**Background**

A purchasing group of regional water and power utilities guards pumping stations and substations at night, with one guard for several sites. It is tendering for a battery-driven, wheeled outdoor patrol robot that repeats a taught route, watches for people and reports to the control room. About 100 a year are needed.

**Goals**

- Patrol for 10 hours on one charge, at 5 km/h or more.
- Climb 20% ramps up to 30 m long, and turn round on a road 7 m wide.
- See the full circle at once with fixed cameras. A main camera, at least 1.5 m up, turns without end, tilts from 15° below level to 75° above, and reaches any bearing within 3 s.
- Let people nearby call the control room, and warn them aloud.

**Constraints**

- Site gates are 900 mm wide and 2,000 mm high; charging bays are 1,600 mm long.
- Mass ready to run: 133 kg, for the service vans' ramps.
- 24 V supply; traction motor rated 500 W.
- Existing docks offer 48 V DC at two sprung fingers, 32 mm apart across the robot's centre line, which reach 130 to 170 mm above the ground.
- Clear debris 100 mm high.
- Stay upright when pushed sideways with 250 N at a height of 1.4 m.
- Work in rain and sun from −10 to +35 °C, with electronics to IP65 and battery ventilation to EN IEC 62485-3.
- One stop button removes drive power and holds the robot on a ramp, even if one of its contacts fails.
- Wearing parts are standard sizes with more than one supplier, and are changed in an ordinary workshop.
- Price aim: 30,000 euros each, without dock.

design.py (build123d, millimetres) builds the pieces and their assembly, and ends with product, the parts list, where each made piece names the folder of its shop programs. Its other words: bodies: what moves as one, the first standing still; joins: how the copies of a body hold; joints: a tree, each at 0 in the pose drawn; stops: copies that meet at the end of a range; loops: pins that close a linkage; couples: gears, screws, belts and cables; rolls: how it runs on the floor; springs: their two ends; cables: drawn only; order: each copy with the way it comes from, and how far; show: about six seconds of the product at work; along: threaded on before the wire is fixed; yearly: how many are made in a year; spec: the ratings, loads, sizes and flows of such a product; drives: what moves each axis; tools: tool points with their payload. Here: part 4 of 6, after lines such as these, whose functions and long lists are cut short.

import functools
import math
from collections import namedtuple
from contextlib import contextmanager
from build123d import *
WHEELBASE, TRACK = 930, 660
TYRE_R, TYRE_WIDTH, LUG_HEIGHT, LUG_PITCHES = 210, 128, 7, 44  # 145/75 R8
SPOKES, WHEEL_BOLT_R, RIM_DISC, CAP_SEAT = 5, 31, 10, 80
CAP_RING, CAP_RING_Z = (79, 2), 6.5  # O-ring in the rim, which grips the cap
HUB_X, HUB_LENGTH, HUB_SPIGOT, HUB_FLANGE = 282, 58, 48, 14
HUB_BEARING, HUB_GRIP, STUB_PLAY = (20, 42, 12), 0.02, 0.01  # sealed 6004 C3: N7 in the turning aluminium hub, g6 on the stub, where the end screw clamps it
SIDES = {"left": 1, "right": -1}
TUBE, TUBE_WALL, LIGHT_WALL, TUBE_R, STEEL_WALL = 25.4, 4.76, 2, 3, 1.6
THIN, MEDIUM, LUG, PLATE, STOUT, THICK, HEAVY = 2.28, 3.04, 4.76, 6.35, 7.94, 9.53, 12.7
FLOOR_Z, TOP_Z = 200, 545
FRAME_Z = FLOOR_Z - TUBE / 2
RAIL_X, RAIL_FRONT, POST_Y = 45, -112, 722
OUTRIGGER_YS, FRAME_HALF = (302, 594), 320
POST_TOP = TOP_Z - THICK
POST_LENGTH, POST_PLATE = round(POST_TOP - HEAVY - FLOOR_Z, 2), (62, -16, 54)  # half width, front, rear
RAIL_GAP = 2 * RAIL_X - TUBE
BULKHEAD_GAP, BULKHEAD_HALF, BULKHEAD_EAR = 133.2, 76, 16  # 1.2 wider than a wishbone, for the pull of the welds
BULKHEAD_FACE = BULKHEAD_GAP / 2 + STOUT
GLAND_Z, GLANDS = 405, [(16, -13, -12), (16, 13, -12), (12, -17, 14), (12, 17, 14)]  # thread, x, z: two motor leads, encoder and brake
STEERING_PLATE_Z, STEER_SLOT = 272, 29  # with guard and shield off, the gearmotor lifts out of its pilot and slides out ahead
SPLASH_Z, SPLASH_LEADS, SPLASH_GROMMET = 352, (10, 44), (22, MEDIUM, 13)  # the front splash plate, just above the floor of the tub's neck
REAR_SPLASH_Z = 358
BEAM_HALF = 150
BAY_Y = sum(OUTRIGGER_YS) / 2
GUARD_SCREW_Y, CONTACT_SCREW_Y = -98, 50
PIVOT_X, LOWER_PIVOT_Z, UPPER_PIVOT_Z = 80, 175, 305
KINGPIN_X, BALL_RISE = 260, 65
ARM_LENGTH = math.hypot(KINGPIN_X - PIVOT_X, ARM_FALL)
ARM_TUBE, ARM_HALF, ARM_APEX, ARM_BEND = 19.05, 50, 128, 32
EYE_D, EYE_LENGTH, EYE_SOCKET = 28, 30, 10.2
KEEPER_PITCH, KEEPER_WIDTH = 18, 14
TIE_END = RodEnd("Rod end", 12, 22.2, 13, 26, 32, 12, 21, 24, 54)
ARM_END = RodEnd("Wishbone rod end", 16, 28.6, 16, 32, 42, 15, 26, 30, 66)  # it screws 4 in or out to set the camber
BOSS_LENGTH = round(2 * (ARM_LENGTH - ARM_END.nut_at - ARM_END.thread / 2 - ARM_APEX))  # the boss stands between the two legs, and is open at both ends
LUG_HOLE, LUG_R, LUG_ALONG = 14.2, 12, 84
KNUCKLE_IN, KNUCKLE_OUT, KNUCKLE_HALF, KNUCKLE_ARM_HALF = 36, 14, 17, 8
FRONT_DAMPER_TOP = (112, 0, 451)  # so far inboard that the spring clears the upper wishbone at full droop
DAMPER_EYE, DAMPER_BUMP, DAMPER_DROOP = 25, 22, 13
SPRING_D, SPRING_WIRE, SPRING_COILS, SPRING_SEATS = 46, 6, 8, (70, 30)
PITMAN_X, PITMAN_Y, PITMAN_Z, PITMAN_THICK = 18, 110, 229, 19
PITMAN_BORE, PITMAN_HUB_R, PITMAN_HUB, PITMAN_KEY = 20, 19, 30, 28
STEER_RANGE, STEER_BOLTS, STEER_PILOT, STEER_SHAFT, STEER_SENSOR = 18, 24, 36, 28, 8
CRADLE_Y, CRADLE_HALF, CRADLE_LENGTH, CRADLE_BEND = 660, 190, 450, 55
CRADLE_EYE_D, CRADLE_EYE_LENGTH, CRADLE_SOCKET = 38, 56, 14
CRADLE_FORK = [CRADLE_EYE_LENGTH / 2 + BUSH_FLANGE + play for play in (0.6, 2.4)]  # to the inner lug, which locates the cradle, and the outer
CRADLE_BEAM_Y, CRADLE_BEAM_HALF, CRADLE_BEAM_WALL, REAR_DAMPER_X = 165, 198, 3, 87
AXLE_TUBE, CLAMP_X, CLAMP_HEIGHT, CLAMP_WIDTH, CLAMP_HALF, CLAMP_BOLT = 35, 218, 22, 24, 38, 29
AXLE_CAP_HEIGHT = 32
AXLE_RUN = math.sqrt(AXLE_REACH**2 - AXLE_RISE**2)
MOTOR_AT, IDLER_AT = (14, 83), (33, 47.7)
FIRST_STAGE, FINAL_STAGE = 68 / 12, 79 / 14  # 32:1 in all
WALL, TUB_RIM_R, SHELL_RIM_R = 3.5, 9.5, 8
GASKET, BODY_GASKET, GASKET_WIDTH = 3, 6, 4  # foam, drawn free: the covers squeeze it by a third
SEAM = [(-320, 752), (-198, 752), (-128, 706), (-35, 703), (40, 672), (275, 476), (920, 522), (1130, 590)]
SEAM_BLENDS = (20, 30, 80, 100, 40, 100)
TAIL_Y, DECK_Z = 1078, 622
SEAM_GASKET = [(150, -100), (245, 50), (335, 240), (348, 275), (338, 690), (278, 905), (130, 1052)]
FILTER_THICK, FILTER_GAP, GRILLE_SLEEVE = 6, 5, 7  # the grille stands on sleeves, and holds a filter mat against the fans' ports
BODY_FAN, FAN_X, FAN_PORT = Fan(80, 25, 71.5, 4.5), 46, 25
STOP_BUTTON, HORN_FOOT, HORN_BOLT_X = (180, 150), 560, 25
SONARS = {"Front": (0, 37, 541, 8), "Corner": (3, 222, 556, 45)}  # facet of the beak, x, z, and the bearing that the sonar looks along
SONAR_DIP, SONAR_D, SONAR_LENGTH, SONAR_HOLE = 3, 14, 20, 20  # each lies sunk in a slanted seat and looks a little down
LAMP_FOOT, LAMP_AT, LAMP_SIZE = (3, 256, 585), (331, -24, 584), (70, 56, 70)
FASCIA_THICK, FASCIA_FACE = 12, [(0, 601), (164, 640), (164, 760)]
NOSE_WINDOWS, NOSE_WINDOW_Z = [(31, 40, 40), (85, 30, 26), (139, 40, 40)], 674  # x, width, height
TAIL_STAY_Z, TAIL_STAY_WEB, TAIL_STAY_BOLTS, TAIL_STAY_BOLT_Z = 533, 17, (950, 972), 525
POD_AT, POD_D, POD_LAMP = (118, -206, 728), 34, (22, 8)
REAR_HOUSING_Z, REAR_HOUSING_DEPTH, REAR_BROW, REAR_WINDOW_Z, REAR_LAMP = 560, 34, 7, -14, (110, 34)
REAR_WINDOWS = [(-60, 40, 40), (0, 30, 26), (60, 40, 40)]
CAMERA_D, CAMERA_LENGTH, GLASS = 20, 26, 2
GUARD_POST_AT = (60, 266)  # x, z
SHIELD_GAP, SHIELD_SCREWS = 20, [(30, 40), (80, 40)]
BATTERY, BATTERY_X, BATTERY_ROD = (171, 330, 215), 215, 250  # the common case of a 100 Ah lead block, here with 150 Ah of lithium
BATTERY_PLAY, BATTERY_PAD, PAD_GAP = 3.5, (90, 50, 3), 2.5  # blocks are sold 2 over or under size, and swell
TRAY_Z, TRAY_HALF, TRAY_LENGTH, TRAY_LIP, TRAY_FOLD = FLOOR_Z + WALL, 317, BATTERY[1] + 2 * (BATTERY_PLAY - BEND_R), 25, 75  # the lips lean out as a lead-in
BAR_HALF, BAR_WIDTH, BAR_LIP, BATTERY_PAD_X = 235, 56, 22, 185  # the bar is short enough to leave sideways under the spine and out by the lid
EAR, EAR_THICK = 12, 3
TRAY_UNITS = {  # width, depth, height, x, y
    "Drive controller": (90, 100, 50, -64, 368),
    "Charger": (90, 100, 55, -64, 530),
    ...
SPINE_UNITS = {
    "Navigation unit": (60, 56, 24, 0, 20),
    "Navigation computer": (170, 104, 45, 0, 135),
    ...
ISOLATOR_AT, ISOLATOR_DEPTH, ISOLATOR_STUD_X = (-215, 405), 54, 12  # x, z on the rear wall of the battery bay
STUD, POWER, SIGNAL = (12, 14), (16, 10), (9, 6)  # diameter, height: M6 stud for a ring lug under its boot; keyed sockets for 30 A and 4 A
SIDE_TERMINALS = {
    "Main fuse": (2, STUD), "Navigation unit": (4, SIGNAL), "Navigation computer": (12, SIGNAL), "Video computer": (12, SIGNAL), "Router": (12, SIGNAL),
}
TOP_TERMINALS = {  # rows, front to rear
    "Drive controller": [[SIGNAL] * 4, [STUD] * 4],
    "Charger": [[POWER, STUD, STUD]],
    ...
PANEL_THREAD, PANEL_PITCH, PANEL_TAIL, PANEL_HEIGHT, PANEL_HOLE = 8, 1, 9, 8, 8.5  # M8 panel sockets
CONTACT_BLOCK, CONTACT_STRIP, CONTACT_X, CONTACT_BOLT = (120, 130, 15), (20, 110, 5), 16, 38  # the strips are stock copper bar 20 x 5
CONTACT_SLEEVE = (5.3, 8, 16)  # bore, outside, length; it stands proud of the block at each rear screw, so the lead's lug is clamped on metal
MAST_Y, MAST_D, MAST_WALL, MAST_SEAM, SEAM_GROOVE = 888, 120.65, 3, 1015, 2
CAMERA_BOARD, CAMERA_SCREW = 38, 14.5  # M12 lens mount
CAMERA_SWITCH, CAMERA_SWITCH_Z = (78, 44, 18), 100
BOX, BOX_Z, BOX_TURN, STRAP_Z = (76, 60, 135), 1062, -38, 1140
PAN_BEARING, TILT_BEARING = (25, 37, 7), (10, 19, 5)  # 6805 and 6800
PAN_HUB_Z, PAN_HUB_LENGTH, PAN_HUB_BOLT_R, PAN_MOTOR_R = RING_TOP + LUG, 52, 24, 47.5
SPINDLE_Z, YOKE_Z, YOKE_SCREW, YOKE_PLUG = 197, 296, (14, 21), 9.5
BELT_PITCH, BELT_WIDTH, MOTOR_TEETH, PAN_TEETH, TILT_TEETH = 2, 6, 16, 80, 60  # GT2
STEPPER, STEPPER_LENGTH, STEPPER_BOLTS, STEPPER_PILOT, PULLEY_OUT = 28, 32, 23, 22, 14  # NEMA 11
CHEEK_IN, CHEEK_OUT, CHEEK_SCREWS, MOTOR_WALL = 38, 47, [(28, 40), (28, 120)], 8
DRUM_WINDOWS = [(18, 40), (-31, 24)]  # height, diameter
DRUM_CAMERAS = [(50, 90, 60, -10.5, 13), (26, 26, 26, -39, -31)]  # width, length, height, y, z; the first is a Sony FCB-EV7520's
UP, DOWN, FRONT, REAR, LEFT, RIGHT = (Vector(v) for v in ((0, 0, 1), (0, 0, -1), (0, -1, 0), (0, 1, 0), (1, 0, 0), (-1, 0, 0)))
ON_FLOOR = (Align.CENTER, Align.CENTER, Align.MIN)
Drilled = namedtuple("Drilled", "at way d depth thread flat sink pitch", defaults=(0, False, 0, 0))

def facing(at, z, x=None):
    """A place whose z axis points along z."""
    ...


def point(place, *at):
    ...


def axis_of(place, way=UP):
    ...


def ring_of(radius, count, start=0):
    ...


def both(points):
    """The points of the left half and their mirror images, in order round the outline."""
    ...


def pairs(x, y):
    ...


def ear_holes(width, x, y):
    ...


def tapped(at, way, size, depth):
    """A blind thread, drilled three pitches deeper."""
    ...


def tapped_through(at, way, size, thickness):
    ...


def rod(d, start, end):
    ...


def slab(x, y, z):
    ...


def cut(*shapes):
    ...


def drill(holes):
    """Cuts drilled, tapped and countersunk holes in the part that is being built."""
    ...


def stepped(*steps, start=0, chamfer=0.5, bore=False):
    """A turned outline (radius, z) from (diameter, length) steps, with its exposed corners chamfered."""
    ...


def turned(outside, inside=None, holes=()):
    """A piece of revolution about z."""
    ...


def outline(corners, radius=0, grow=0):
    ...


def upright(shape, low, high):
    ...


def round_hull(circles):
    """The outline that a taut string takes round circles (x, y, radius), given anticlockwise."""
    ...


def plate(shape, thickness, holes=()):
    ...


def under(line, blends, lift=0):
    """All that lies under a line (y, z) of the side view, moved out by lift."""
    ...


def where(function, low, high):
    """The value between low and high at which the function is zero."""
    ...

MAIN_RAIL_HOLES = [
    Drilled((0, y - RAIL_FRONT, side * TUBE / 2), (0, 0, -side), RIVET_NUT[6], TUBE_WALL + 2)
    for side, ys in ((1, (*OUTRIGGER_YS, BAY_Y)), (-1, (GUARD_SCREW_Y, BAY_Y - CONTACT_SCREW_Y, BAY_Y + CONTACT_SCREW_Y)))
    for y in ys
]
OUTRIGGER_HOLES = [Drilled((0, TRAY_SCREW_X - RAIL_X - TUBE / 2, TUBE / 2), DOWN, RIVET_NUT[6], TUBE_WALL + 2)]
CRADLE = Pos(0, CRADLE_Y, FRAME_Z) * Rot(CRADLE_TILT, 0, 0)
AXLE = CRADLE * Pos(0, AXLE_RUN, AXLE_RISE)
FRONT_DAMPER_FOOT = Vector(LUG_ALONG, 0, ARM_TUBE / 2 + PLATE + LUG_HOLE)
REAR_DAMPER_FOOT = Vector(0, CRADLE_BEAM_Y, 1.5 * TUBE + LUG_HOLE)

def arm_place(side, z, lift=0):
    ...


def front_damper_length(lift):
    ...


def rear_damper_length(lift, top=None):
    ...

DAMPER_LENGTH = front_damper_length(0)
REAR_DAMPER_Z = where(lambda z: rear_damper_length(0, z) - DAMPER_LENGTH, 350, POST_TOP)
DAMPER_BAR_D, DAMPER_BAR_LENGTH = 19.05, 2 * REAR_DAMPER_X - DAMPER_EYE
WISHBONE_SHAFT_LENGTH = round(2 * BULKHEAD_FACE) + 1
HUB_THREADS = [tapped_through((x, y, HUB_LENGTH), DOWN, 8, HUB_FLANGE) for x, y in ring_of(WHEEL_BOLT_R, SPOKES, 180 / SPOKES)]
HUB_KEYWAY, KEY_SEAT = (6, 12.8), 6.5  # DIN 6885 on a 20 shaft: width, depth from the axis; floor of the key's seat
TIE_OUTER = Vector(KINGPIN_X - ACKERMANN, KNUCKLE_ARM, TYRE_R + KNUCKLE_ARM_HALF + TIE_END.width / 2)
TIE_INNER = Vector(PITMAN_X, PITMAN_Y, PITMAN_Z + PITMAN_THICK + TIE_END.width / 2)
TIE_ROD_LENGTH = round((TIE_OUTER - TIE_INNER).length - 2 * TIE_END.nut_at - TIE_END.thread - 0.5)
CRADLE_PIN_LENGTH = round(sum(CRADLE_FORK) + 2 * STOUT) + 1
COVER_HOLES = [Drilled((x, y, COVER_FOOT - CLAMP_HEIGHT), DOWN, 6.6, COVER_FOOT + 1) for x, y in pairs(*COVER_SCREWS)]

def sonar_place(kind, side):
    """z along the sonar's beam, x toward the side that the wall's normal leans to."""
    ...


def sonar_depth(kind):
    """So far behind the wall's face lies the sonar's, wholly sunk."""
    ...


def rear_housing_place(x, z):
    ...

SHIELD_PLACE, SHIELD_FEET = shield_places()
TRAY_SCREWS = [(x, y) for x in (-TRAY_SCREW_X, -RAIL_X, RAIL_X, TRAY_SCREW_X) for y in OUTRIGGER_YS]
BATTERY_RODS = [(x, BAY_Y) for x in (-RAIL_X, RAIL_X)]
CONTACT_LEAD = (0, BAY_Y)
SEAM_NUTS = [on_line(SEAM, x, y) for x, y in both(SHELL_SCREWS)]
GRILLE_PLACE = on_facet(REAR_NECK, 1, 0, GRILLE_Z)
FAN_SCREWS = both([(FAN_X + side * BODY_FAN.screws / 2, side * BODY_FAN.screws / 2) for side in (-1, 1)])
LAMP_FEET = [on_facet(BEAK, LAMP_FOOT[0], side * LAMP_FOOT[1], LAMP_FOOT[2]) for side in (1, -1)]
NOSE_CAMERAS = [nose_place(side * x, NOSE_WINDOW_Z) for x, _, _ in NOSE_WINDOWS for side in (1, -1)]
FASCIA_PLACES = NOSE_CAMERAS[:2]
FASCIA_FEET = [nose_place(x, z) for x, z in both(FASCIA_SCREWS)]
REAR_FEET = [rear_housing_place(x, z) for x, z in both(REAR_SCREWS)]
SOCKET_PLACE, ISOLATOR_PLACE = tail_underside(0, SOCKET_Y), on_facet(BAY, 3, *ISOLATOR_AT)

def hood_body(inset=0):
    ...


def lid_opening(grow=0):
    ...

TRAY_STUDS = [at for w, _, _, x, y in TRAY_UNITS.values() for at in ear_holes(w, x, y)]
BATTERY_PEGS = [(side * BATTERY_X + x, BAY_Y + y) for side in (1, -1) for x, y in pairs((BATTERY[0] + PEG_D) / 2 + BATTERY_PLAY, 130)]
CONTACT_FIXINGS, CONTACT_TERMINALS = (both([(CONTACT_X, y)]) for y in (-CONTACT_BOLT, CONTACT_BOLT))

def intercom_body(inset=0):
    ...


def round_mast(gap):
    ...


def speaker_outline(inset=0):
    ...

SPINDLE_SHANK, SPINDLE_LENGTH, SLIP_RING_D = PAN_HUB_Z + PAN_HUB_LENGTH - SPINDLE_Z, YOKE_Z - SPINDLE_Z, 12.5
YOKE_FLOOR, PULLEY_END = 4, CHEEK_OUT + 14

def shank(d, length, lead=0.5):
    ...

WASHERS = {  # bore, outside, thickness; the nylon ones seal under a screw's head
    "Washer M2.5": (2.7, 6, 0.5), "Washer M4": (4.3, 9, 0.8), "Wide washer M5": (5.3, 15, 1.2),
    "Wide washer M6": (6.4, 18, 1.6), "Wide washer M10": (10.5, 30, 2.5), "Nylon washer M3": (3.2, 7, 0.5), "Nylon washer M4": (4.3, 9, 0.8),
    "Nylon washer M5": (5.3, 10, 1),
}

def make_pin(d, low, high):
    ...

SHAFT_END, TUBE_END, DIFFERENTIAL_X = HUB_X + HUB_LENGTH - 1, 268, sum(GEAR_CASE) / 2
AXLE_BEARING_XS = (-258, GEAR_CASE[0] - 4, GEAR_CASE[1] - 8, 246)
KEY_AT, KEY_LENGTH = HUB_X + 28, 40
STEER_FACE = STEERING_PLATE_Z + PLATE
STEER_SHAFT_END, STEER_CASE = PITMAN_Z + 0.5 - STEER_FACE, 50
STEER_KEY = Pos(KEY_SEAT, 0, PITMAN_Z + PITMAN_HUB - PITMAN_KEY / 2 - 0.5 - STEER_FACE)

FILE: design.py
# ================================================================ Bought electrics
UNITS = {name: sizes[:3] for name, sizes in (TRAY_UNITS | SPINE_UNITS).items()} | {"Camera switch": CAMERA_SWITCH}


def unit_terminals(name):
    """Place and kind of each: down both sides of a unit on the spine (the left side first, front to rear), on top of the others."""
    width, depth, height = UNITS[name]
    if name in SIDE_TERMINALS:
        count, kind = SIDE_TERMINALS[name]
        reach = max(count // 4, 1)
        row = [k * (depth / 2 - 6) / reach for k in range(-reach, reach + 1) if k] if count > 2 else [8 - depth / 2]
        return [(facing((side * width / 2, y, height - 14), LEFT * side, UP), kind) for side in (1, -1) for y in row]
    rows = TOP_TERMINALS[name]
    return [(Pos((width - 20) * (k / (len(row) - 1) - 0.5), depth * ((j + 0.5) / len(rows) - 0.5), height), kind) for j, row in enumerate(rows) for k, kind in enumerate(row)]


def terminal(kind):
    d, height = kind
    if kind == STUD:
        return turned([(d / 2, 0), (d / 2, 4), (3, 4), (3, height)])
    return make_pin(d, 0, height) - slab((d / 2 - 0.8, d), (-1, 1), (1, height))


def make_unit(name, fins=0):
    """A closed electrical unit with a fixing ear at each side."""
    width, depth, height = UNITS[name]
    with BuildPart() as unit:
        with BuildSketch():
            RectangleRounded(width, depth, 4)
        extrude(amount=height)
        with BuildSketch():
            RectangleRounded(width + 2 * EAR, min(depth - 10, 40), 4)
            with Locations(ear_holes(width, 0, 0)):
                Circle(4.5 / 2, mode=Mode.SUBTRACT)
        extrude(amount=EAR_THICK)
        if fins:
            with Locations((0, 0, height)), GridLocations(width / (fins + 1), 0, fins, 1):
                Box(width / (fins + 1) - 3, depth, 18, mode=Mode.SUBTRACT)
        add([spot * terminal(kind) for spot, kind in unit_terminals(name)])
    return unit.part


def make_panel_socket():
    """Its thread points along -z from the seal under its hexagon."""
    with BuildPart() as socket:
        add(turned(shank(PANEL_THREAD, PANEL_TAIL)[:2] + [(PANEL_THREAD / 2, PANEL_HEIGHT)]))
        with BuildSketch():
            RegularPolygon(5, 6, major_radius=False)
        extrude(amount=3)
        cut(slab((PANEL_THREAD / 2 - 0.8, PANEL_THREAD), (-1, 1), (4, PANEL_HEIGHT)))
    return socket.part


def make_fan(fan):
    """It blows along z."""
    bore = fan.size - 3
    with BuildPart() as frame:
        with BuildSketch():
            RectangleRounded(fan.size, fan.size, (fan.size - fan.screws) / 2)
            Circle(bore / 2, mode=Mode.SUBTRACT)
            with GridLocations(fan.screws, fan.screws, 2, 2):
                Circle(fan.hole / 2, mode=Mode.SUBTRACT)
        extrude(amount=fan.thick)
        add(rod(0.4 * fan.size, (0, 0, 1), (0, 0, fan.thick)))
        with Locations((0, 0, fan.thick - 1.5)):
            Box(fan.size - 1, 2, 1.5, align=ON_FLOOR)
            Box(2, fan.size - 1, 1.5, align=ON_FLOOR)
        with Locations((0, 0, 0.45 * fan.thick)), PolarLocations(0.3 * fan.size, 7):
            Box(0.28 * fan.size, 0.2 * fan.size, 1, rotation=(35, 0, 0))
    return frame.part


def make_isolator():
    """Its neck and key stand out through the wall, along z from the shoulder."""
    with BuildPart() as switch:
        add(turned([(22, 14 - ISOLATOR_DEPTH), (25, 17 - ISOLATOR_DEPTH), (25, 0), (11, 0), (11, 12), (8, 12), (8, 18)]))
        add([slab((-4, 4), (-9.5, 9.5), (16, 38)), *(rod(8, (x, 0, -ISOLATOR_DEPTH), (x, 0, -30)) for x in (-ISOLATOR_STUD_X, ISOLATOR_STUD_X))])
    return switch.part


TERMINALS = [(0, side * (BATTERY[1] / 2 - 30), BATTERY[2] + 10) for side in (-1, 1)]


def make_battery():
    with BuildPart() as battery:
        with BuildSketch():
            RectangleRounded(*BATTERY[:2], 8)
        extrude(amount=BATTERY[2])
        fillet(battery.faces().filter_by(Axis.Z).edges(), 4)
        add([rod(18, (x, y, BATTERY[2]), (x, y, z)) for x, y, z in TERMINALS])
        with BuildSketch(Plane.XZ.offset(-BATTERY[1] / 4), Plane.XZ.offset(BATTERY[1] / 4)):
            with Locations((0, BATTERY[2])):
                RectangleRounded(124, 52, 14)  # carrying handles
                RectangleRounded(116, 44, 10, mode=Mode.SUBTRACT)
        extrude(amount=10, both=True)
    return battery.part


def make_battery_pad():
    """Drawn free: the bar squeezes it by a sixth."""
    with BuildSketch() as blank:
        RectangleRounded(*BATTERY_PAD[:2], 4)
    return plate(blank.sketch, BATTERY_PAD[2])


def make_window(width, height):
    with BuildSketch() as pane:
        RectangleRounded(width, height, 6)
    return plate(pane.sketch, GLASS)


def make_bullet_camera():
    """The lens looks along z from z = 0."""
    return turned(stepped((CAMERA_D, CAMERA_LENGTH), start=-CAMERA_LENGTH), [(0, -CAMERA_LENGTH), (0, -3), (4, -3), (7, 0)])


def make_board_camera():
    with BuildPart() as camera:
        with BuildSketch():
            RectangleRounded(CAMERA_BOARD, CAMERA_BOARD, 3)
            with Locations(pairs(CAMERA_SCREW, CAMERA_SCREW) + both([(CAMERA_SCREW, 0)])):
                Circle(1.25, mode=Mode.SUBTRACT)
        extrude(amount=1.6)
        Box(17, 17, 8, align=ON_FLOOR)
        add(turned([(6, 0), (6, 16), (7.5, 17), (7.5, 23)]))
    return camera.part


def make_sonar():
    """It looks along z from z = 0."""
    return turned(stepped((SONAR_D, SONAR_LENGTH), start=-SONAR_LENGTH))


def lamp_face(side):
    return facing((side * LAMP_AT[0], *LAMP_AT[1:]), FRONT, LEFT)


def make_lamp_pod(side):
    """In the robot's frame, on its angled foot."""
    (width, depth, height), foot = LAMP_SIZE, LAMP_FEET[0]
    with BuildPart() as pod:
        with BuildSketch(Plane(lamp_face(1))):
            Rectangle(width, height)
        extrude(amount=-depth)
        chamfer(pod.edges().filter_by(Axis.Y), 11)
        fillet(pod.faces().sort_by(Axis.Y)[0].edges(), 3)
        cut(*(lamp_face(1) * slab((-width, width), (z - 1.5, z + 1.5), (-depth, 10 - depth)) for z in range(-18, 19, 9)))  # cooling ribs
        add(foot * turned([(5, -14), (5, 0), (17, 0), (17, 18), (15.5, 25), (10, 30)]))
        add(rod(28, point(foot, 0, 0, 16), (LAMP_AT[0] - width / 2 + 6, LAMP_AT[1] + 16, LAMP_AT[2])))
        with BuildSketch(Plane(lamp_face(1))):
            RectangleRounded(width - 20, height - 20, 6)
        extrude(amount=-14, mode=Mode.SUBTRACT)
        if side < 0:
            mirror(about=Plane.YZ, mode=Mode.REPLACE)
    return pod.part


def make_lamp_reflector():
    width, _, height = LAMP_SIZE
    with BuildPart() as reflector:
        with BuildSketch(Plane.XY.offset(-14)):
            RectangleRounded(width - 20, height - 20, 6)
        extrude(amount=10)
        with Locations([(x, y, -12) for x, y in pairs(12, 12)]):
            Cone(3, 11, 8, align=ON_FLOOR, mode=Mode.SUBTRACT)
    return reflector.part


def make_horn():
    """Re-entrant horn on its bracket; the origin is under the bracket, the mouth looks along -y."""
    axis = Pos(0, 0, 166) * Rot(80, 0, 0)
    flare = [(18, 112, 112, 55), (60, 134, 124, 56), (120, 200, 160, 58), (178, 262, 196, 62)]  # along, width, height, corner
    skins = []
    for wall in (0, 3):
        with BuildPart() as skin:
            for z, width, height, corner in flare:
                with BuildSketch(Plane(axis * Pos(0, 0, z))):
                    RectangleRounded(width - 2 * wall, height - 2 * wall, corner - wall)
            loft()
        skins.append(skin.part)
    with BuildPart() as horn:
        add(skins[0] - skins[1])
        add(axis * turned([(36, -98), (45, -92), (48, -46), (58, -42), (59, 20), (30, 20), (32, 120), (24, 140), (11, 146)], [(0, -98), (0, 138), (9, 138), (9, 146)]))
        add([axis * Pos(x, y, -42) * Rot(180, 0, 0) * turned([(4, -2), (4, 2), (2.5, 3.5)]) for x, y in ring_of(53, 4, 45)])  # screws of the driver
        for side in (-1, 1):  # pivot bolts
            add(axis * facing((side * 56.5, 0, 30), LEFT * side) * turned([(13, 0), (13, 7), (11.5, 8.5), (6, 8.5), (6, 12), (5, 13)]))
        with BuildSketch(Plane.YZ):
            Polygon((-34, 0), (34, 0), (20, 122), (-14, 126), align=None)
        extrude(amount=HORN_BOLT_X + 15, both=True)
        cut(slab((-HORN_BOLT_X - 11, HORN_BOLT_X + 11), (-40, 40), (14, 96)), rod(8, (0, 0, 0), (0, 0, 14)))
        drill(HORN_THREADS)
    return horn.part


HORN_THREADS = [tapped_through((x, 0, 0), UP, 6, 14) for x in (-HORN_BOLT_X, HORN_BOLT_X)]


def make_antenna():
    return turned([(5, -12), (5, 0), (13, 0), (13, 5), (7.5, 18), (6.5, 60), (7.5, 62), (7.5, 68), (5, 71)])


def make_stop_button():
    return turned([(11, -34), (11, 0), (20, 0), (20, 14), (13, 16), (13, 30), (29, 33), (30, 41), (24, 49), (10, 53)])


def make_alarm_button():
    return turned([(11, -20), (11, 0), (13, 0), (12, 2), (9, 2), (9, 4), (8, 4.5)])


def make_service_socket():
    return turned([(11, -20), (11, 0), (15, 0), (15, 4), (11, 5), (11, 14), (13, 14), (13, 30), (9, 34), (6, 50)])


def make_tail_lamp():
    return turned([(10, -12), (10, 0), (12, 0), (11.5, 2), (8, 4), (3, 5)])


def make_slip_ring_stator():
    return turned([(11, 0), (11, 26)], [(0, 0), (0, 4), (3.03, 4), (3.03, 26)])


def make_slip_ring_rotor():
    return turned([(3, -21), (3, 0.5), (SLIP_RING_D / 2 - 0.03, 0.5), (SLIP_RING_D / 2 - 0.03, 10)])


def make_panel_nut(thread, flats, height):
    with BuildSketch() as nut:
        RegularPolygon(flats / 2, 6, major_radius=False)
        Circle(thread / 2, mode=Mode.SUBTRACT)
    return plate(nut.sketch, height)


def make_speaker():
    grille, body = speaker_outline(), speaker_outline(4)
    with BuildPart() as speaker:
        extrude(grille, 2, dir=UP)
        extrude(body, 14, dir=DOWN)
        with BuildSketch(Plane.XY.offset(2)):
            with Locations((0, -3)), GridLocations(11, 11, 4, 4):
                Circle(2.2)
            with Locations((0, 29)), GridLocations(14, 1, 2, 1):
                SlotOverall(16, 4.4, rotation=90)
        extrude(amount=-1.5, mode=Mode.SUBTRACT)
    return speaker.part


def make_accessory_box():
    """The origin is on the mast's axis."""
    width, depth, height = BOX
    with BuildPart() as box:
        with BuildSketch():
            with Locations((0, -MAST_D / 2 - depth / 2 + 3)):
                RectangleRounded(width, depth + 6, 8)
        extrude(amount=height)
        fillet(box.faces().filter_by(Axis.Z).edges(), 4)
        cut(rod(MAST_D, (0, 0, 0), (0, 0, height)))
        cut(*(slab((-width / 2 + 10, width / 2 - 10), (-MAST_D, 2 - MAST_D / 2 - depth), (z, z + 3)) for z in (16, 24, 32, 108, 116)))
        add([rod(16, (x, -MAST_D / 2 - depth / 2, -16), (x, -MAST_D / 2 - depth / 2, 0)) for x in (-16, 16)])
    return box.part


def make_box_strap():
    x, y = BOX[0] / 2 - 8, 8 - MAST_D / 2 - BOX[1]
    with BuildPart() as strap:
        for grow, mode in ((1.5, Mode.ADD), (0, Mode.SUBTRACT)):
            extrude(round_hull([(0, 0, MAST_D / 2 + grow), (-x, y, 8 + grow), (x, y, 8 + grow)]), 25, dir=UP, mode=mode)
        add(slab((-16, 16), (MAST_D / 2 + 0.5, MAST_D / 2 + 8), (-2, 27)))  # buckle
    return strap.part


def make_intercom_gasket():
    wall = intercom_body() - intercom_body(GASKET_WIDTH)
    with BuildPart() as gasket:
        add(wall & round_mast(GASKET))
        cut(round_mast(0))
    return gasket.part


def make_seam_gasket():
    band = upright(outline(both(SEAM_GASKET), 20), FLOOR_Z, 900) - upright(outline(both(SEAM_GASKET), 20, -8), FLOOR_Z, 900)
    with BuildPart() as gasket:
        add(band & under(SEAM, SEAM_BLENDS, BODY_GASKET))
        cut(under(SEAM, SEAM_BLENDS))
    return gasket.part


def make_lid_gasket():
    band = upright(lid_opening(8.2), 500, 900) - upright(lid_opening(0.2), 500, 900)
    outside, room = hood_body(-BODY_GASKET), hood_body()
    with BuildPart() as gasket:
        add(band & outside)
        cut(room)
    return gasket.part


def pulley_radius(teeth):
    return teeth * BELT_PITCH / math.tau - 0.25


STEPPER_THREADS = [Drilled((x, y, 0), DOWN, 2.5, 5.5, 4.5) for x, y in pairs(STEPPER_BOLTS / 2, STEPPER_BOLTS / 2)]


def make_stepper():
    """The shaft points along z from the face at z = 0."""
    with BuildPart() as motor:
        with BuildSketch():
            RectangleRounded(STEPPER, STEPPER, 2)
        extrude(amount=-STEPPER_LENGTH)
        Cylinder(STEPPER_PILOT / 2, 2, align=ON_FLOOR)
        cut(rod(5.06, (0, 0, 2 - STEPPER_LENGTH), (0, 0, 2)), rod(15.4, (0, 0, 5.8 - STEPPER_LENGTH), (0, 0, -5.8)))
        drill(STEPPER_THREADS)
    return motor.part


def pulley_rim(teeth, middle):
    r, half = pulley_radius(teeth), BELT_WIDTH / 2 + 0.5
    return [(r + 1.8, middle - half - 1), (r + 1.8, middle - half), (r, middle - half), (r, middle + half), (r + 1.8, middle + half), (r + 1.8, middle + half + 1)]


def make_stepper_rotor():
    rim, tail = pulley_rim(MOTOR_TEETH, PULLEY_OUT), 6 - STEPPER_LENGTH
    return turned([(2.5, tail - 3), (2.5, tail), (7.5, tail), (7.5, -6), (2.5, -6), (2.5, rim[0][1]), *rim])


PAN_BELT_OUT, TILT_BELT_OUT = PULLEY_OUT, PULLEY_OUT + CHEEK_IN - CHEEK_OUT  # from the bearing that the pulley bears on
PAN_PULLEY = (PAN_TEETH, PAN_BEARING[0], PAN_BELT_OUT, 38, PAN_HUB_Z - SPINDLE_Z, 4)  # teeth, bore, belt, hub, length, set screw
TILT_PULLEY = (TILT_TEETH, TILT_BEARING[0], TILT_BELT_OUT, 19, PULLEY_END - CHEEK_OUT, 3)


def pulley_set_screw(teeth, bore, belt, hub, length, size):
    return Drilled((hub / 2, 0, (belt + BELT_WIDTH / 2 + 1.5 + length) / 2), RIGHT, size, hub / 2, (hub - bore) / 2 + 0.5)


def make_pulley(teeth, bore, belt, hub, length, size):
    rim = pulley_rim(teeth, belt)
    outside = [(bore / 2 + 1.4, 0), (bore / 2 + 1.4, rim[0][1]), *rim, (hub / 2, rim[-1][1]), (hub / 2, length)]
    return turned(outside, [(bore / 2 + 0.01, 0), (bore / 2 + 0.01, length)], [pulley_set_screw(teeth, bore, belt, hub, length, size)])


def make_belt(teeth, distance):
    with BuildPart() as belt:
        for grow, mode in ((1, Mode.ADD), (0, Mode.SUBTRACT)):
            extrude(round_hull([(0, 0, pulley_radius(teeth) + grow), (distance, 0, pulley_radius(MOTOR_TEETH) + grow)]), BELT_WIDTH / 2, both=True, mode=mode)
    return belt.part


def drum_camera_threads(index):
    width, length, *_ = DRUM_CAMERAS[index]
    return [tapped((width / 2, y, 0), RIGHT, 3, 6) for y in (-length / 4, length / 4)]


def make_drum_camera(index):
    (width, length, height, _, z), (lens_z, _) = DRUM_CAMERAS[index], DRUM_WINDOWS[index]
    with BuildPart() as camera:
        Box(width, length, height)
        fillet(camera.edges().filter_by(Axis.Y), 3)
        cut(rod(0.7 * width, (0, -length / 2, lens_z - z), (0, 3 - length / 2, lens_z - z)))
        drill(drum_camera_threads(index))
    return camera.part


# ================================================================ Where each copy sits, in the order of assembly
PLACES, BODIES, JOINS, STEPS = {}, {"chassis": []}, [], [[]]
JOINTS, LOOPS, STOPS, SPRINGS, COUPLES, DRIVES = [], [], [], [], [], []
HERE = Location()


def xyz(vector):
    return [round(v, 4) for v in Vector(vector)]


def place(name, body, *spots):
    """Sets copies of a piece on a body, and gives their names."""
    first = len(PLACES.setdefault(name, []))
    PLACES[name] += spots
    names = [f"{name}-{first + k + 1}" for k in range(len(spots))]
    BODIES.setdefault(body, []).extend(names)
    return names


def step(names, way=None, travel=40, **how):
    STEPS[-1].append({"put": list(names), **({"from": xyz(way.normalized()), "travel": travel} if way is not None else {}), **how})
    return names[0]


def fit(name, body, spot, way=None, travel=40, **how):
    """Places one copy, and puts it in from that way."""
    return step(place(name, body, spot), way, travel, **how)


def drive_in(name, body, spots, travel=40):
    """Screws, nuts and the like: each comes in along its own axis."""
    return [fit(name, body, spot, axis_of(spot), travel) for spot in spots]


def join(how, first, *others):
    JOINS.extend([first, other, how] for other in others)


@contextmanager
def bench(name, way=None, travel=100, **how):
    """What is put together in this block is built aside, and then goes in as one."""
    STEPS.append([])
    yield
    steps = STEPS.pop()
    STEPS[-1].append({"group": name, "steps": steps})
    step([f"@{name}"], way, travel, **how)


def joint(name, kind, on, moves, at, axis, **more):
    JOINTS.append({"name": name, "type": kind, "on": on, "moves": moves, "at": xyz(at), "axis": xyz(Vector(axis).normalized()), **more})


def flipped(spot, z=0):
    return spot * Pos(0, 0, z) * Rot(180, 0, 0)


def mirrored(vector, side):
    return Vector(side * vector.X, vector.Y, vector.Z)


def tube_place(start, way):
    """A square tube from start along way, with the top of its section up (or forward, if it stands)."""
    top = FRONT if abs(way.Z) > 0.5 else UP
    return facing(start, top, way.cross(top))


def bearing(name, fixed, turning, spot, way, travel=30):
    rings = place(f"{name} outer ring", fixed, spot) + place(f"{name} inner ring", turning, spot)
    step(rings, way, travel)
    return rings


GLAND_PLATE = facing((0, POST_Y - STOUT / 2, GLAND_Z), REAR, RIGHT)


def build_frame():
    rails = [fit("Main rail", "chassis", Pos(side * RAIL_X, RAIL_FRONT, FRAME_Z), UP if side < 0 else None) for side in (1, -1)]
    bulkheads = [fit("Bulkhead", "chassis", facing((0, y, 0), FRONT, LEFT), FRONT, 220) for y in (BULKHEAD_FACE, -BULKHEAD_GAP / 2)]
    steering = fit("Steering plate", "chassis", Pos(0, 0, STEERING_PLATE_Z), LEFT, 160)
    splash = fit("Front splash plate", "chassis", Pos(0, 0, SPLASH_Z), LEFT, 160)
    for bulkhead in bulkheads:
        join("weld", bulkhead, *rails, steering, splash)
    join("weld", bulkheads[1], *(fit("Guard post", "chassis", facing((x, -BULKHEAD_FACE, z), FRONT), FRONT) for x, z in both([GUARD_POST_AT])))
    for y in (*OUTRIGGER_YS, POST_Y):
        join("weld", fit("Cross tie", "chassis", tube_place((-RAIL_GAP / 2, y, FRAME_Z), LEFT), UP), *rails)
    with bench("damper beam", UP):
        top = fit("Top plate", "chassis", Pos(0, 0, POST_TOP))
        beam = fit("Damper beam", "chassis", tube_place((-BEAM_HALF, 0, POST_TOP - TUBE / 2), LEFT), DOWN)
        x, _, z = FRONT_DAMPER_TOP
        join("weld", beam, top, *(fit("Top lug", "chassis", facing((side * x, way.Y * TUBE / 2, z), way, DOWN.cross(way)), way) for side in (1, -1) for way in (FRONT, REAR)))
    join("weld", top, *bulkheads)
    with bench("rear posts", UP):
        bar = fit("Damper bar", "chassis", facing((-DAMPER_BAR_LENGTH / 2, POST_Y, REAR_DAMPER_Z), LEFT))
        posts = [fit("Rear post", "chassis", tube_place((side * RAIL_X, POST_Y, FLOOR_Z), UP), LEFT * side) for side in (1, -1)]
        join("weld", bar, *posts)
        join("weld", fit("Post plate", "chassis", Pos(0, POST_Y, FLOOR_Z + POST_LENGTH), UP), *posts)
        join("weld", fit("Gland plate", "chassis", GLAND_PLATE, REAR), *posts)
        join("weld", fit("Rear splash plate", "chassis", Pos(0, POST_Y + TUBE / 2, REAR_SPLASH_Z), REAR, 60), *posts)
    for side, rail, post in zip((1, -1), rails, posts):
        outriggers = [fit("Outrigger", "chassis", tube_place((side * (RAIL_X + TUBE / 2), y, FRAME_Z), LEFT * side), LEFT * side) for y in OUTRIGGER_YS]
        join("weld", rail, post, *outriggers)
        join("weld", fit("Side tube", "chassis", Pos(side * (FRAME_HALF - TUBE / 2 - 3), OUTRIGGER_YS[0] + TUBE / 2, FRAME_Z), UP), *outriggers)
        out, middle = LEFT * side, Vector(side * CRADLE_HALF, CRADLE_Y, FRAME_Z)
        lugs = [facing(middle + out * x, out, REAR.cross(out)) for x in (-CRADLE_FORK[0] - STOUT, CRADLE_FORK[1])]
        lugs = [fit("Cradle lug", "chassis", spot, REAR) for spot in lugs]
        corner = middle - out * (CRADLE_FORK[0] + STOUT) + FRONT * (CRADLE_Y - OUTRIGGER_YS[1] - TUBE / 2)
        gusset = fit("Cradle gusset", "chassis", facing(corner + UP * side * STOUT / 2, DOWN * side, -out), REAR - out)
        join("weld", outriggers[1], *lugs, gusset)
        join("weld", lugs[0], gusset)
    tubes = [(rail, PLACES["Main rail"][k], MAIN_RAIL_HOLES) for k, rail in enumerate(rails)] + [(f"Outrigger-{k + 1}", spot, OUTRIGGER_HOLES) for k, spot in enumerate(PLACES["Outrigger"])]
    for tube, spot, holes in tubes:
        join("crimp", tube, *drive_in("Rivet nut M6", "chassis", [spot * facing(h.at, -Vector(h.way)) for h in holes], 20))
    for d, x, z in GLANDS:
        drive_in(f"Cable gland M{d}", "chassis", [GLAND_PLATE * Pos(x, z, STOUT)], 15)
    drive_in("Splash grommet", "chassis", [Pos(*SPLASH_LEADS, SPLASH_Z + MEDIUM)], 15)


def build_steering_drive():
    face = Pos(0, 0, STEER_FACE)
    unit = place("Steering gearmotor", "chassis", face) + place("Steering output", "steering arm", face) + place("Steering sensor", "chassis", face * Pos(0, 0, STEER_CASE))
    step(unit, path=[xyz(UP * 4.5), xyz(FRONT * 330)])
    drive_in("Cap screw M6x16", "chassis", [flipped(Pos(x, y, STEERING_PLATE_Z)) for x, y in pairs(STEER_BOLTS, STEER_BOLTS)], 22)
    fit("Key 6x28", "steering arm", face * STEER_KEY, LEFT, 10)
    with bench("steering linkage", path=[[0, 0, -PITMAN_HUB - 1], [0, 34, 0], [0, 0, 18], [0, 146, 0], [0, 0, 400]]):
        fit("Steering arm", "steering arm", Pos(0, 0, PITMAN_Z))
        for word, side in SIDES.items():
            link, inner, outer = f"{word} tie rod", mirrored(TIE_INNER, side), mirrored(TIE_OUTER, side)
            along, spare = (outer - inner).normalized(), ((outer - inner).length - TIE_ROD_LENGTH) / 2
            with bench(link, UP, 60):
                fit("Tie rod", link, facing(inner + along * spare, along))
                fit_rod_end(TIE_END, link, "steering arm", inner, along, spare)
                fit_rod_end(TIE_END, link, f"{word} knuckle", outer, -along, spare)
            drive_in("Cap screw M10x45", "steering arm", [Pos(inner + UP * TIE_END.width / 2)], 50)
    fit_axle_end("steering arm", flipped(Pos(0, 0, PITMAN_Z)), 90)
    joint("steering", "hinge", "chassis", "steering arm", (0, 0, PITMAN_Z), UP, range=[-STEER_RANGE, STEER_RANGE])
    DRIVES.append({"joint": "steering", "by": unit[:2], "rated": 30, "peak": 50, "speed": 30, "brake": True})


def fit_rod_end(size, body, ball_body, centre, toward, reach):
    """A rod end with its jam nut, screwed into what lies so far toward its shank; its ball stands upright."""
    toward = toward.normalized()
    spot = facing(centre, UP - toward * UP.dot(toward), toward)
    fit(f"Jam nut M{size.thread}", body, facing(centre + toward * (reach - size.thread / 2), toward), -toward)
    step(place(size.name, body, spot) + place(f"{size.name} ball", ball_body, Pos(centre)), -toward, 50)


def fit_pivot(name, length, face):
    """A pin with its keeper, pushed through fork and bushes; face lies on the fork, its x toward the keeper's screw."""
    out, seat = axis_of(face), face * Pos(0, 0, MEDIUM)
    with bench(f"pivot {len(PLACES.get('Pivot keeper', [])) + 1}", out, length + 10):
        fit(name, "chassis", face * Pos(0, 0, -length))
        fit("Pivot keeper", "chassis", face, out, 15)
        drive_in("Cap screw M6x12", "chassis", [seat], 20)
    drive_in("Cap screw M5x10", "chassis", [seat * Pos(KEEPER_PITCH, 0, 0)], 20)


def build_wishbone(word, side, level, z):
    body, arm = f"{word} {level} wishbone", arm_place(side, z)
    out, across = axis_of(arm, LEFT), axis_of(arm, REAR)
    with bench(body, out, 250):
        boss = fit("Wishbone boss", body, arm * facing((ARM_APEX - BOSS_LENGTH / 2, 0, 0), LEFT, REAR))
        legs = [fit("Wishbone leg", body, arm * Rot(90 + 90 * end, 0, 0), across * end) for end in (-1, 1)]
        eyes = [fit("Wishbone eye", body, arm * facing((0, y - EYE_LENGTH / 2, 0), REAR, LEFT), -out) for y in (-ARM_HALF, ARM_HALF)]
        for leg, eye in zip(legs, eyes):
            join("weld", leg, eye, boss)
        if level == "lower":
            deck = fit("Wishbone plate", body, arm * Pos(LUG_ALONG - 4, 0, ARM_TUBE / 2), axis_of(arm))
            join("weld", deck, *legs, *(fit("Damper lug", body, arm * facing(FRONT_DAMPER_FOOT + way * TUBE / 2, way, UP.cross(way)), axis_of(arm)) for way in (FRONT, REAR)))
        for eye, end in zip(eyes, (-1, 1)):
            join("press", eye, fit("Pivot bush", body, arm * facing((0, end * (ARM_HALF + EYE_LENGTH / 2), 0), FRONT * end), across * end))
        fit_rod_end(ARM_END, body, f"{word} knuckle", point(arm, ARM_LENGTH, 0, 0), -out, ARM_LENGTH - ARM_APEX - BOSS_LENGTH / 2)
    fit_pivot("Wishbone shaft", WISHBONE_SHAFT_LENGTH, facing(arm.position + FRONT * BULKHEAD_FACE, FRONT, UP if level == "lower" else DOWN))


def fit_damper(name, on, foot, top, pin, **way_in):
    """A coil-over from its foot on a swinging link to the chassis; gives the two copies that end its stroke."""
    along, body, piston = (top - foot).normalized(), f"{name} body", f"{name} rod"
    spot = facing(foot, along, pin.cross(along))
    parts = place("Damper body", body, spot) + place("Damper rod", piston, spot * Pos(0, 0, DAMPER_LENGTH)) + place("Damper spring", body, spot * Pos(0, 0, SPRING_SEATS[0]))
    step(parts, **way_in)
    joint(f"{name} foot", "hinge", on, body, foot, pin)
    joint(f"{name} stroke", "slide", body, piston, top, along, range=[-DAMPER_BUMP, DAMPER_DROOP])
    LOOPS.append({"between": [piston, "chassis"], "at": xyz(top), "axis": xyz(pin)})
    SPRINGS.append({"copy": parts[2], "from": [body, xyz(foot + along * SPRING_SEATS[0])], "to": [piston, xyz(top - along * SPRING_SEATS[1])]})
    return parts[:2]


def fit_eye_bolt(body, centre, way):
    reach = way * (TUBE / 2 + LUG)
    drive_in("Cap screw M10x50", body, [facing(centre + reach, way)], 55)
    drive_in("Lock nut M10", body, [facing(centre - reach, -way)], 18)


def swing_range(length):
    return [round(where(lambda lift: length(lift) - DAMPER_LENGTH - stroke, -30, 30), 2) for stroke in (DAMPER_DROOP, -DAMPER_BUMP)]


def wheel_place(side, y, x, turn):
    return facing((side * x, y, TYRE_R), LEFT * side, DOWN) * Rot(0, 0, turn)

def fit_wheel(body, side, y, turn):
    out, middle = LEFT * side, wheel_place(side, y, TRACK / 2, turn)
    rim, tyre = place("Rim", body, middle) + place("Tyre", body, wheel_place(side, y, TRACK / 2, 0))
    step([rim, tyre], out, 140)
    disc = wheel_place(side, y, HUB_X + HUB_LENGTH + RIM_DISC, turn)
    drive_in("Cap screw M8x25", body, [disc * Pos(h.at[0], h.at[1], 0) for h in HUB_THREADS], 60)
    ring = fit("O-ring 79x2", body, disc * Pos(0, 0, CAP_RING_Z), out)
    join("press", ring, fit("Wheel cap", body, disc * Pos(0, 0, 1), out, 50))
    return tyre


def fit_axle_end(body, spot, travel=40):
    fit("Axle washer", body, spot, axis_of(spot), travel)
    drive_in("Cap screw M10x20", body, [spot * Pos(0, 0, LUG)], travel)


def build_front_corner(word, side, turn):
    knuckle, wheel, link, out = f"{word} knuckle", f"front {word} wheel", f"{word} tie rod", LEFT * side
    travel = swing_range(front_damper_length)
    joint(f"{word} suspension", "hinge", "chassis", f"{word} lower wishbone", (side * PIVOT_X, 0, LOWER_PIVOT_Z), FRONT * side, range=travel)
    joint(f"{word} upper pivot", "hinge", "chassis", f"{word} upper wishbone", (side * PIVOT_X, 0, UPPER_PIVOT_Z), FRONT * side)
    build_wishbone(word, side, "upper", UPPER_PIVOT_Z)
    foot, top = point(arm_place(side, LOWER_PIVOT_Z), *FRONT_DAMPER_FOOT), mirrored(Vector(FRONT_DAMPER_TOP), side)
    ends = fit_damper(f"front {word} damper", f"{word} lower wishbone", foot, top, REAR, way=foot - top, travel=320)
    STOPS.extend({"joint": f"{word} suspension", "at": at, "between": ends} for at in travel)
    fit_eye_bolt("chassis", top, FRONT)
    build_wishbone(word, side, "lower", LOWER_PIVOT_Z)
    fit_eye_bolt(f"{word} lower wishbone", foot, FRONT)

    centre = Vector(side * KINGPIN_X, 0, TYRE_R)
    with bench(knuckle, out, 120):
        fit("Knuckle", knuckle, Pos(centre) * Rot(0, 90 - 90 * side, 0))
        fit("Stub axle", knuckle, facing(centre + out * KNUCKLE_OUT, out), out)
        fit_axle_end(knuckle, facing(centre - out * KNUCKLE_OUT, -out))
    seats = [facing(centre + way * (BALL_RISE + ARM_END.width / 2), way) for way in (UP, DOWN)]
    screw_with_washer("Cap screw M10x50", "Wide washer M10", knuckle, seats, 55)  # wider than the ball, the washer catches a worn eye
    joint(f"{word} kingpin", "ball", f"{word} lower wishbone", knuckle, centre - UP * BALL_RISE, UP, range={"tilt": [-20, 20], "lean": [-20, 20], "turn": [-26, 26]})
    LOOPS.append({"type": "ball", "between": [f"{word} upper wishbone", knuckle], "at": xyz(centre + UP * BALL_RISE), "axis": xyz(UP)})

    inner, outer = mirrored(TIE_INNER, side), mirrored(TIE_OUTER, side)
    drive_in("Cap screw M10x45", knuckle, [Pos(outer + UP * TIE_END.width / 2)], 50)
    joint(link, "ball", "steering arm", link, inner, UP, range={"tilt": [-20, 20], "lean": [-20, 20], "turn": [-26, 26]})
    LOOPS.append({"type": "ball", "between": [link, knuckle], "at": xyz(outer), "axis": xyz(UP)})

    seat = wheel_place(side, 0, HUB_X, turn)
    with bench(f"{word} hub", out, 80):
        hub = fit("Front hub", wheel, seat)
        rings = [bearing("Hub bearing", wheel, knuckle, seat, -out)]
        fit("Bearing spacer", knuckle, seat * Pos(0, 0, HUB_BEARING[2]), out, 60)
        rings.append(bearing("Hub bearing", wheel, knuckle, seat * Pos(0, 0, HUB_LENGTH - HUB_BEARING[2]), out))
    join("press", hub, *(r[0] for r in rings))
    fit_axle_end(knuckle, seat * Pos(0, 0, HUB_LENGTH))
    joint(wheel, "hinge", knuckle, wheel, (side * TRACK / 2, 0, TYRE_R), LEFT)


def build_rear_axle(turns):
    up, rear = axis_of(CRADLE), axis_of(CRADLE, REAR)
    with bench("cradle", path=[xyz(REAR * 60), xyz(DOWN * 250)]):
        tube = fit("Cradle hoop", "cradle", CRADLE * Rot(0, 0, 90))
        legs = [fit("Cradle leg", "cradle", CRADLE * Pos(side * CRADLE_HALF, CRADLE_SOCKET, 0), -rear) for side in (1, -1)]
        beam = fit("Cradle beam", "cradle", CRADLE * tube_place((-CRADLE_BEAM_HALF, CRADLE_BEAM_Y, TUBE), LEFT), up)
        eyes = []
        for side, leg in zip((1, -1), legs):
            eyes.append(fit("Cradle eye", "cradle", CRADLE * facing((side * CRADLE_HALF - CRADLE_EYE_LENGTH / 2, 0, 0), LEFT, REAR), -rear))
            join("weld", leg, tube, beam, eyes[-1], fit("Axle plate", "cradle", CRADLE * Pos(side * CRADLE_HALF, AXLE_RUN, TUBE / 2) * Rot(0, 0, 90 - 90 * side), up))
            join("weld", beam, *(fit("Damper lug", "cradle", CRADLE * facing(REAR_DAMPER_FOOT + LEFT * side * REAR_DAMPER_X + way * TUBE / 2, way, UP.cross(way)),
                    up) for way in (LEFT, RIGHT)))
        for side, eye in zip((1, -1), eyes):
            middle = Vector(side * CRADLE_HALF, CRADLE_Y, FRAME_Z)
            join("press", eye, *(fit("Pivot bush", "cradle", facing(middle + way * CRADLE_EYE_LENGTH / 2, -way), way) for way in (LEFT, RIGHT)))
    for side in (1, -1):
        fit_pivot("Cradle pin", CRADLE_PIN_LENGTH, facing((side * (CRADLE_HALF + CRADLE_FORK[1] + STOUT), CRADLE_Y, FRAME_Z), LEFT * side, FRONT))
    travel = swing_range(rear_damper_length)
    joint("rear suspension", "hinge", "chassis", "cradle", CRADLE.position, LEFT, range=travel)

    saddles = [AXLE * facing((side * CLAMP_X - CLAMP_WIDTH / 2, 0, 0), LEFT, REAR) for side in (1, -1)]
    for spot in saddles:
        fit("Axle clamp", "cradle", spot, up)
    unit = [n for name in ("Axle case", "Motor stator", "Brake", "Brake lever", "Wheel encoder") for n in place(name, "cradle", AXLE)]
    unit += place("Axle bearing", "cradle", *(AXLE * facing((x, 0, 0), LEFT) for x in AXLE_BEARING_XS))
    unit += place("Axle seal", "cradle", *(AXLE * facing((side * (TUBE_END - 8), 0, 0), LEFT * side) for side in (1, -1)))
    rotor, idler, cage = place("Motor rotor", "drive rotor", AXLE) + place("Idler shaft", "idler", AXLE) + place("Differential", "differential", AXLE)
    shafts = [n for word, side in SIDES.items() for n in place(f"{word.title()} half shaft", f"rear {word} wheel", wheel_place(side, WHEELBASE, 0, turns[word]))]
    step([*unit, rotor, idler, cage, *shafts], up, 200)
    for spot in saddles:
        fit("Axle cap", "cradle", spot * Rot(0, 0, 180), up)
    drive_in("Cap screw M8x65", "cradle", [AXLE * Pos(x, y, AXLE_CAP_HEIGHT) for x, y in pairs(CLAMP_X, CLAMP_BOLT)], 70)
    fit("Motor cover", "cradle", AXLE, up, 180)
    screw_with_washer("Cap screw M5x12", "Wide washer M5", "cradle", [AXLE * Pos(h.at) for h in COVER_HOLES], 20)
    for name, at in (("drive rotor", MOTOR_AT), ("idler", IDLER_AT), ("differential", (0, 0))):
        joint(name, "hinge", "cradle", name, point(AXLE, DIFFERENTIAL_X, *at), LEFT)
    gearing = [(f"rear {word} wheel", "differential", 1, [shaft, cage]) for word, shaft in zip(SIDES, shafts)]
    gearing += [("idler", "differential", -FINAL_STAGE, [idler, cage]), ("drive rotor", "idler", -FIRST_STAGE, [rotor, idler])]
    for follows, drive, ratio, between in gearing:
        COUPLES.append({"follows": follows, "drive": drive, "ratio": ratio, "between": between, "unit": True})
    DRIVES.append({"joint": "differential", "by": [unit[1], rotor], "rated": 56, "peak": 140, "speed": 456, "brake": True})

    for word, side in SIDES.items():
        wheel, out, seat = f"rear {word} wheel", LEFT * side, wheel_place(side, WHEELBASE, HUB_X, turns[word])
        foot, top = point(CRADLE, *(REAR_DAMPER_FOOT + out * REAR_DAMPER_X)), Vector(side * REAR_DAMPER_X, POST_Y, REAR_DAMPER_Z)
        ends = fit_damper(f"rear {word} damper", "cradle", foot, top, LEFT, path=[[0, 34, 12], xyz(out * 300)])
        STOPS.extend({"joint": "rear suspension", "at": at, "between": ends} for at in travel if side > 0)
        fit_eye_bolt("cradle", foot, out)
        drive_in("Cap screw M10x45", "chassis", [facing(top + out * DAMPER_EYE / 2, out)], 50)
        key = seat * Pos(KEY_SEAT, 0, KEY_AT - 6 - HUB_X)
        fit("Key 6x40", wheel, key, axis_of(key, LEFT), 10)
        fit("Rear hub", wheel, seat, out, 80)
        fit_axle_end(wheel, seat * Pos(0, 0, HUB_LENGTH))
        joint(wheel, "hinge", "cradle", wheel, (side * TRACK / 2, WHEELBASE, TYRE_R), LEFT)


def fit_window(host, name, face, camera=True):
    """A camera bonded in its bore, and the window bonded over it; face is the middle of the outer face."""
    if camera:
        join("glue", host, fit("Bullet camera", "chassis", face * Pos(0, 0, -GLASS - 2), axis_of(face)))
    join("glue", host, fit(name, "chassis", face * Pos(0, 0, -GLASS - 1.5), axis_of(face), 10))


def screw_with_washer(screw, washer, body, seats, travel=40):
    for seat in seats:
        fit(washer, body, seat, axis_of(seat), travel)
        fit(screw, body, seat * Pos(0, 0, WASHERS[washer][2]), axis_of(seat), travel)


def fit_panel_part(name, nut, spot, wall, travel=50):
    fit(name, "chassis", spot, axis_of(spot), travel)
    drive_in(nut, "chassis", [flipped(spot, -wall)], 36 if name == "Stop button" else 20)


def fit_sockets(spots, wall):
    drive_in("Panel socket", "chassis", spots, 30)
    drive_in("Socket nut", "chassis", [flipped(spot, -wall) for spot in spots], 12)


def build_tub():
    with bench("tub", UP, 400):
        tub = fit("Tub", "chassis", HERE)
        join("crimp", tub, *drive_in("Rivet nut M5", "chassis", SEAM_NUTS, 20))
        for kind in SONARS:
            for spot in (sonar_place(kind, side) for side in (1, -1)):
                with bench(f"sonar {len(PLACES.get('Sonar', [])) + 1}", axis_of(spot), 50):
                    seat = fit(f"{kind} sonar seat", "chassis", spot)
                    join("glue", seat, fit("Sonar", "chassis", spot * Pos(0, 0, -sonar_depth(kind)), -axis_of(spot)))
                join("snap", tub, seat)
        for word, foot in zip(SIDES, LAMP_FEET):
            step(place(f"Lamp pod {word}", "chassis", HERE) + place("Lamp reflector", "chassis", lamp_face(SIDES[word])), axis_of(foot))
            for name, depth in (("Wide washer M10", WALL), ("Thin nut M10", WALL + 2.5)):
                fit(name, "chassis", flipped(foot, -depth), path=[xyz(axis_of(foot) * -30), xyz(RIGHT * 120 * SIDES[word]), xyz(UP * 300)])
        with bench("fascia", FRONT, 120):
            halves = [fit(f"Fascia {word}", "chassis", spot, LEFT * side) for (word, side), spot in zip(SIDES.items(), FASCIA_PLACES)]
            join("glue", *halves)
        drive_in("Tapping screw 4.2x13", "chassis", [flipped(foot, -WALL) for foot in FASCIA_FEET], 20)
        for (half, width), spot in zip([(half, width) for _, width, _ in NOSE_WINDOWS for half in halves], NOSE_CAMERAS):
            fit_window(half, "Large window" if width > 35 else "Small window", spot * Pos(0, 0, FASCIA_THICK))
        for half, side in zip(halves, SIDES.values()):
            join("glue", half, *drive_in("Pod lamp", "chassis", [facing(mirrored(Vector(POD_AT), side) + REAR * (POD_LAMP[1] + 1), FRONT)], 15))
        housing = fit("Rear housing", "chassis", rear_housing_place(0, 0), REAR)
        fit("Tail stay", "chassis", facing((0, TAIL_Y - WALL, TAIL_STAY_Z), FRONT, LEFT), path=[xyz(FRONT * 110), xyz(UP * 300)])
        for foot in REAR_FEET:
            fit("Tapping screw 4.2x16", "chassis", flipped(foot, -WALL - MEDIUM), path=[xyz(FRONT * 130), xyz(UP * 300)])
        for x, width, _ in REAR_WINDOWS:
            fit_window(housing, "Large window" if width > 35 else "Small window", rear_housing_place(x, REAR_WINDOW_Z) * Pos(0, 0, REAR_HOUSING_DEPTH))
        join("glue", housing, *drive_in("Tail lamp", "chassis", [rear_housing_place(x, z) * Pos(0, 0, REAR_HOUSING_DEPTH + REAR_BROW) for x, z in both([REAR_LAMP])], 20))
        fit_panel_part("Service socket", "Panel nut", SOCKET_PLACE, WALL)
        isolator = fit("Isolator", "chassis", ISOLATOR_PLACE * Pos(0, 0, -WALL), path=[xyz(axis_of(ISOLATOR_PLACE) * -130), xyz(UP * 300)])
        drive_in("Panel nut", "chassis", [ISOLATOR_PLACE])
        join("press", isolator, *drive_in("Isolator boot", "chassis", [flipped(ISOLATOR_PLACE * Pos(x, 0, 14 - ISOLATOR_DEPTH - WALL)) for x in (-ISOLATOR_STUD_X, ISOLATOR_STUD_X)], 20))
        drive_in("Air filter", "chassis", [GRILLE_PLACE], 20)
        drive_in("Grille sleeve", "chassis", [GRILLE_PLACE * Pos(x, y, 0) for x, y in FAN_SCREWS], 15)
        drive_in("Vent grille", "chassis", [GRILLE_PLACE * Pos(0, 0, FILTER_GAP)], 20)
        drive_in("Button screw M4x45", "chassis", [GRILLE_PLACE * Pos(x, y, FILTER_GAP + THIN) for x, y in FAN_SCREWS], 50)
        drive_in("Body fan", "chassis", [flipped(GRILLE_PLACE * Pos(x, 0, 0), -WALL) for x in (-FAN_X, FAN_X)], 300)
        drive_in("Lock nut M4", "chassis", [flipped(GRILLE_PLACE * Pos(x, y, 0), -WALL - BODY_FAN.thick) for x, y in FAN_SCREWS], 15)
        join("crimp", tub, *drive_in("Flush rivet nut M5", "chassis", SHIELD_FEET, 20))
        drive_in("Shield spacer", "chassis", SHIELD_FEET)
        fit("Guard shield", "chassis", SHIELD_PLACE, FRONT, 120)
        drive_in("Button screw M5x35", "chassis", [foot * Pos(0, 0, SHIELD_GAP + THIN) for foot in SHIELD_FEET])


def build_battery_bay():
    deck = TRAY_Z + THIN
    drive_in("Floor sleeve", "chassis", [Pos(x, y, FLOOR_Z) for x, y in TRAY_SCREWS], 15)
    with bench("tray", UP, 560):
        tray = fit("Battery tray", "chassis", Pos(0, BAY_Y, TRAY_Z) * Rot(0, 0, 90))
        join("press", tray, *(fit("Stud M4x12", "chassis", Pos(x, y, TRAY_Z), DOWN, 20) for x, y in TRAY_STUDS))
        join("press", tray, *(fit("Standoff M5x12", "chassis", Pos(x, y, TRAY_Z), DOWN, 20) for x, y in BATTERY_PEGS))
        for name, (*_, x, y) in TRAY_UNITS.items():
            fit(name, "chassis", Pos(x, y, deck), UP)
        drive_in("Lock nut M4", "chassis", [Pos(x, y, deck + EAR_THICK) for x, y in TRAY_STUDS], 15)
    drive_in("Cap screw M6x16", "chassis", [Pos(x, y, deck) for x, y in TRAY_SCREWS], 30)
    drive_in("Floor grommet", "chassis", [Pos(*CONTACT_LEAD, deck)], 15)
    batteries = drive_in("Battery", "chassis", [Pos(side * BATTERY_X, BAY_Y, deck) for side in (1, -1)], 560)
    drive_in("Battery rod", "chassis", [Pos(x, y, FLOOR_Z - 11 + BATTERY_ROD) for x, y in BATTERY_RODS], 270)
    with bench("battery bar", UP, 340):
        underside = Pos(0, BAY_Y, deck + BATTERY[2] + PAD_GAP)
        bar = fit("Battery bar", "chassis", underside * Rot(0, 0, 90))
        join("glue", bar, *drive_in("Battery pad", "chassis", [flipped(underside * Pos(side * BATTERY_PAD_X, 0, 0)) for side in (1, -1)], 10))
    JOINS.extend([battery, tray, "rests"] for battery in batteries)
    for battery, spot in zip(batteries, PLACES["Battery"]):
        join("press", battery, *drive_in("Battery boot", "chassis", [spot * Pos(x, y, BATTERY[2]) for x, y, _ in TERMINALS], 20))
    drive_in("Lock nut M6", "chassis", [Pos(x, y, deck + BATTERY[2] + PAD_GAP + MEDIUM) for x, y in BATTERY_RODS], 30)
    with bench("contacts", DOWN):
        block = Pos(0, BAY_Y, FLOOR_Z - TUBE - CONTACT_BLOCK[2])
        fit("Contact block", "chassis", block)
        for x in (-CONTACT_X, CONTACT_X):
            fit("Contact strip", "chassis", block * Pos(x, 0, -CONTACT_STRIP[2]), DOWN)
        drive_in("Sunk screw M5x30", "chassis", [flipped(block * Pos(x, y, 0.1 - CONTACT_STRIP[2])) for x, y in pairs(CONTACT_X, CONTACT_BOLT)])
        drive_in("Contact sleeve", "chassis", [block * Pos(x, y, 0) for x, y in CONTACT_TERMINALS], 30)
        for spots, z in ((CONTACT_FIXINGS, CONTACT_BLOCK[2]), (CONTACT_TERMINALS, CONTACT_SLEEVE[2])):
            drive_in("Lock nut M5", "chassis", [block * Pos(x, y, z) for x, y in spots], 15)
    seats = [flipped(block * Pos(x, y, 0)) for x, y in pairs(RAIL_X, CONTACT_SCREW_Y)]
    drive_in("Wide washer M6", "chassis", seats)
    drive_in("Button screw M6x25", "chassis", [seat * Pos(0, 0, 1.6) for seat in seats])
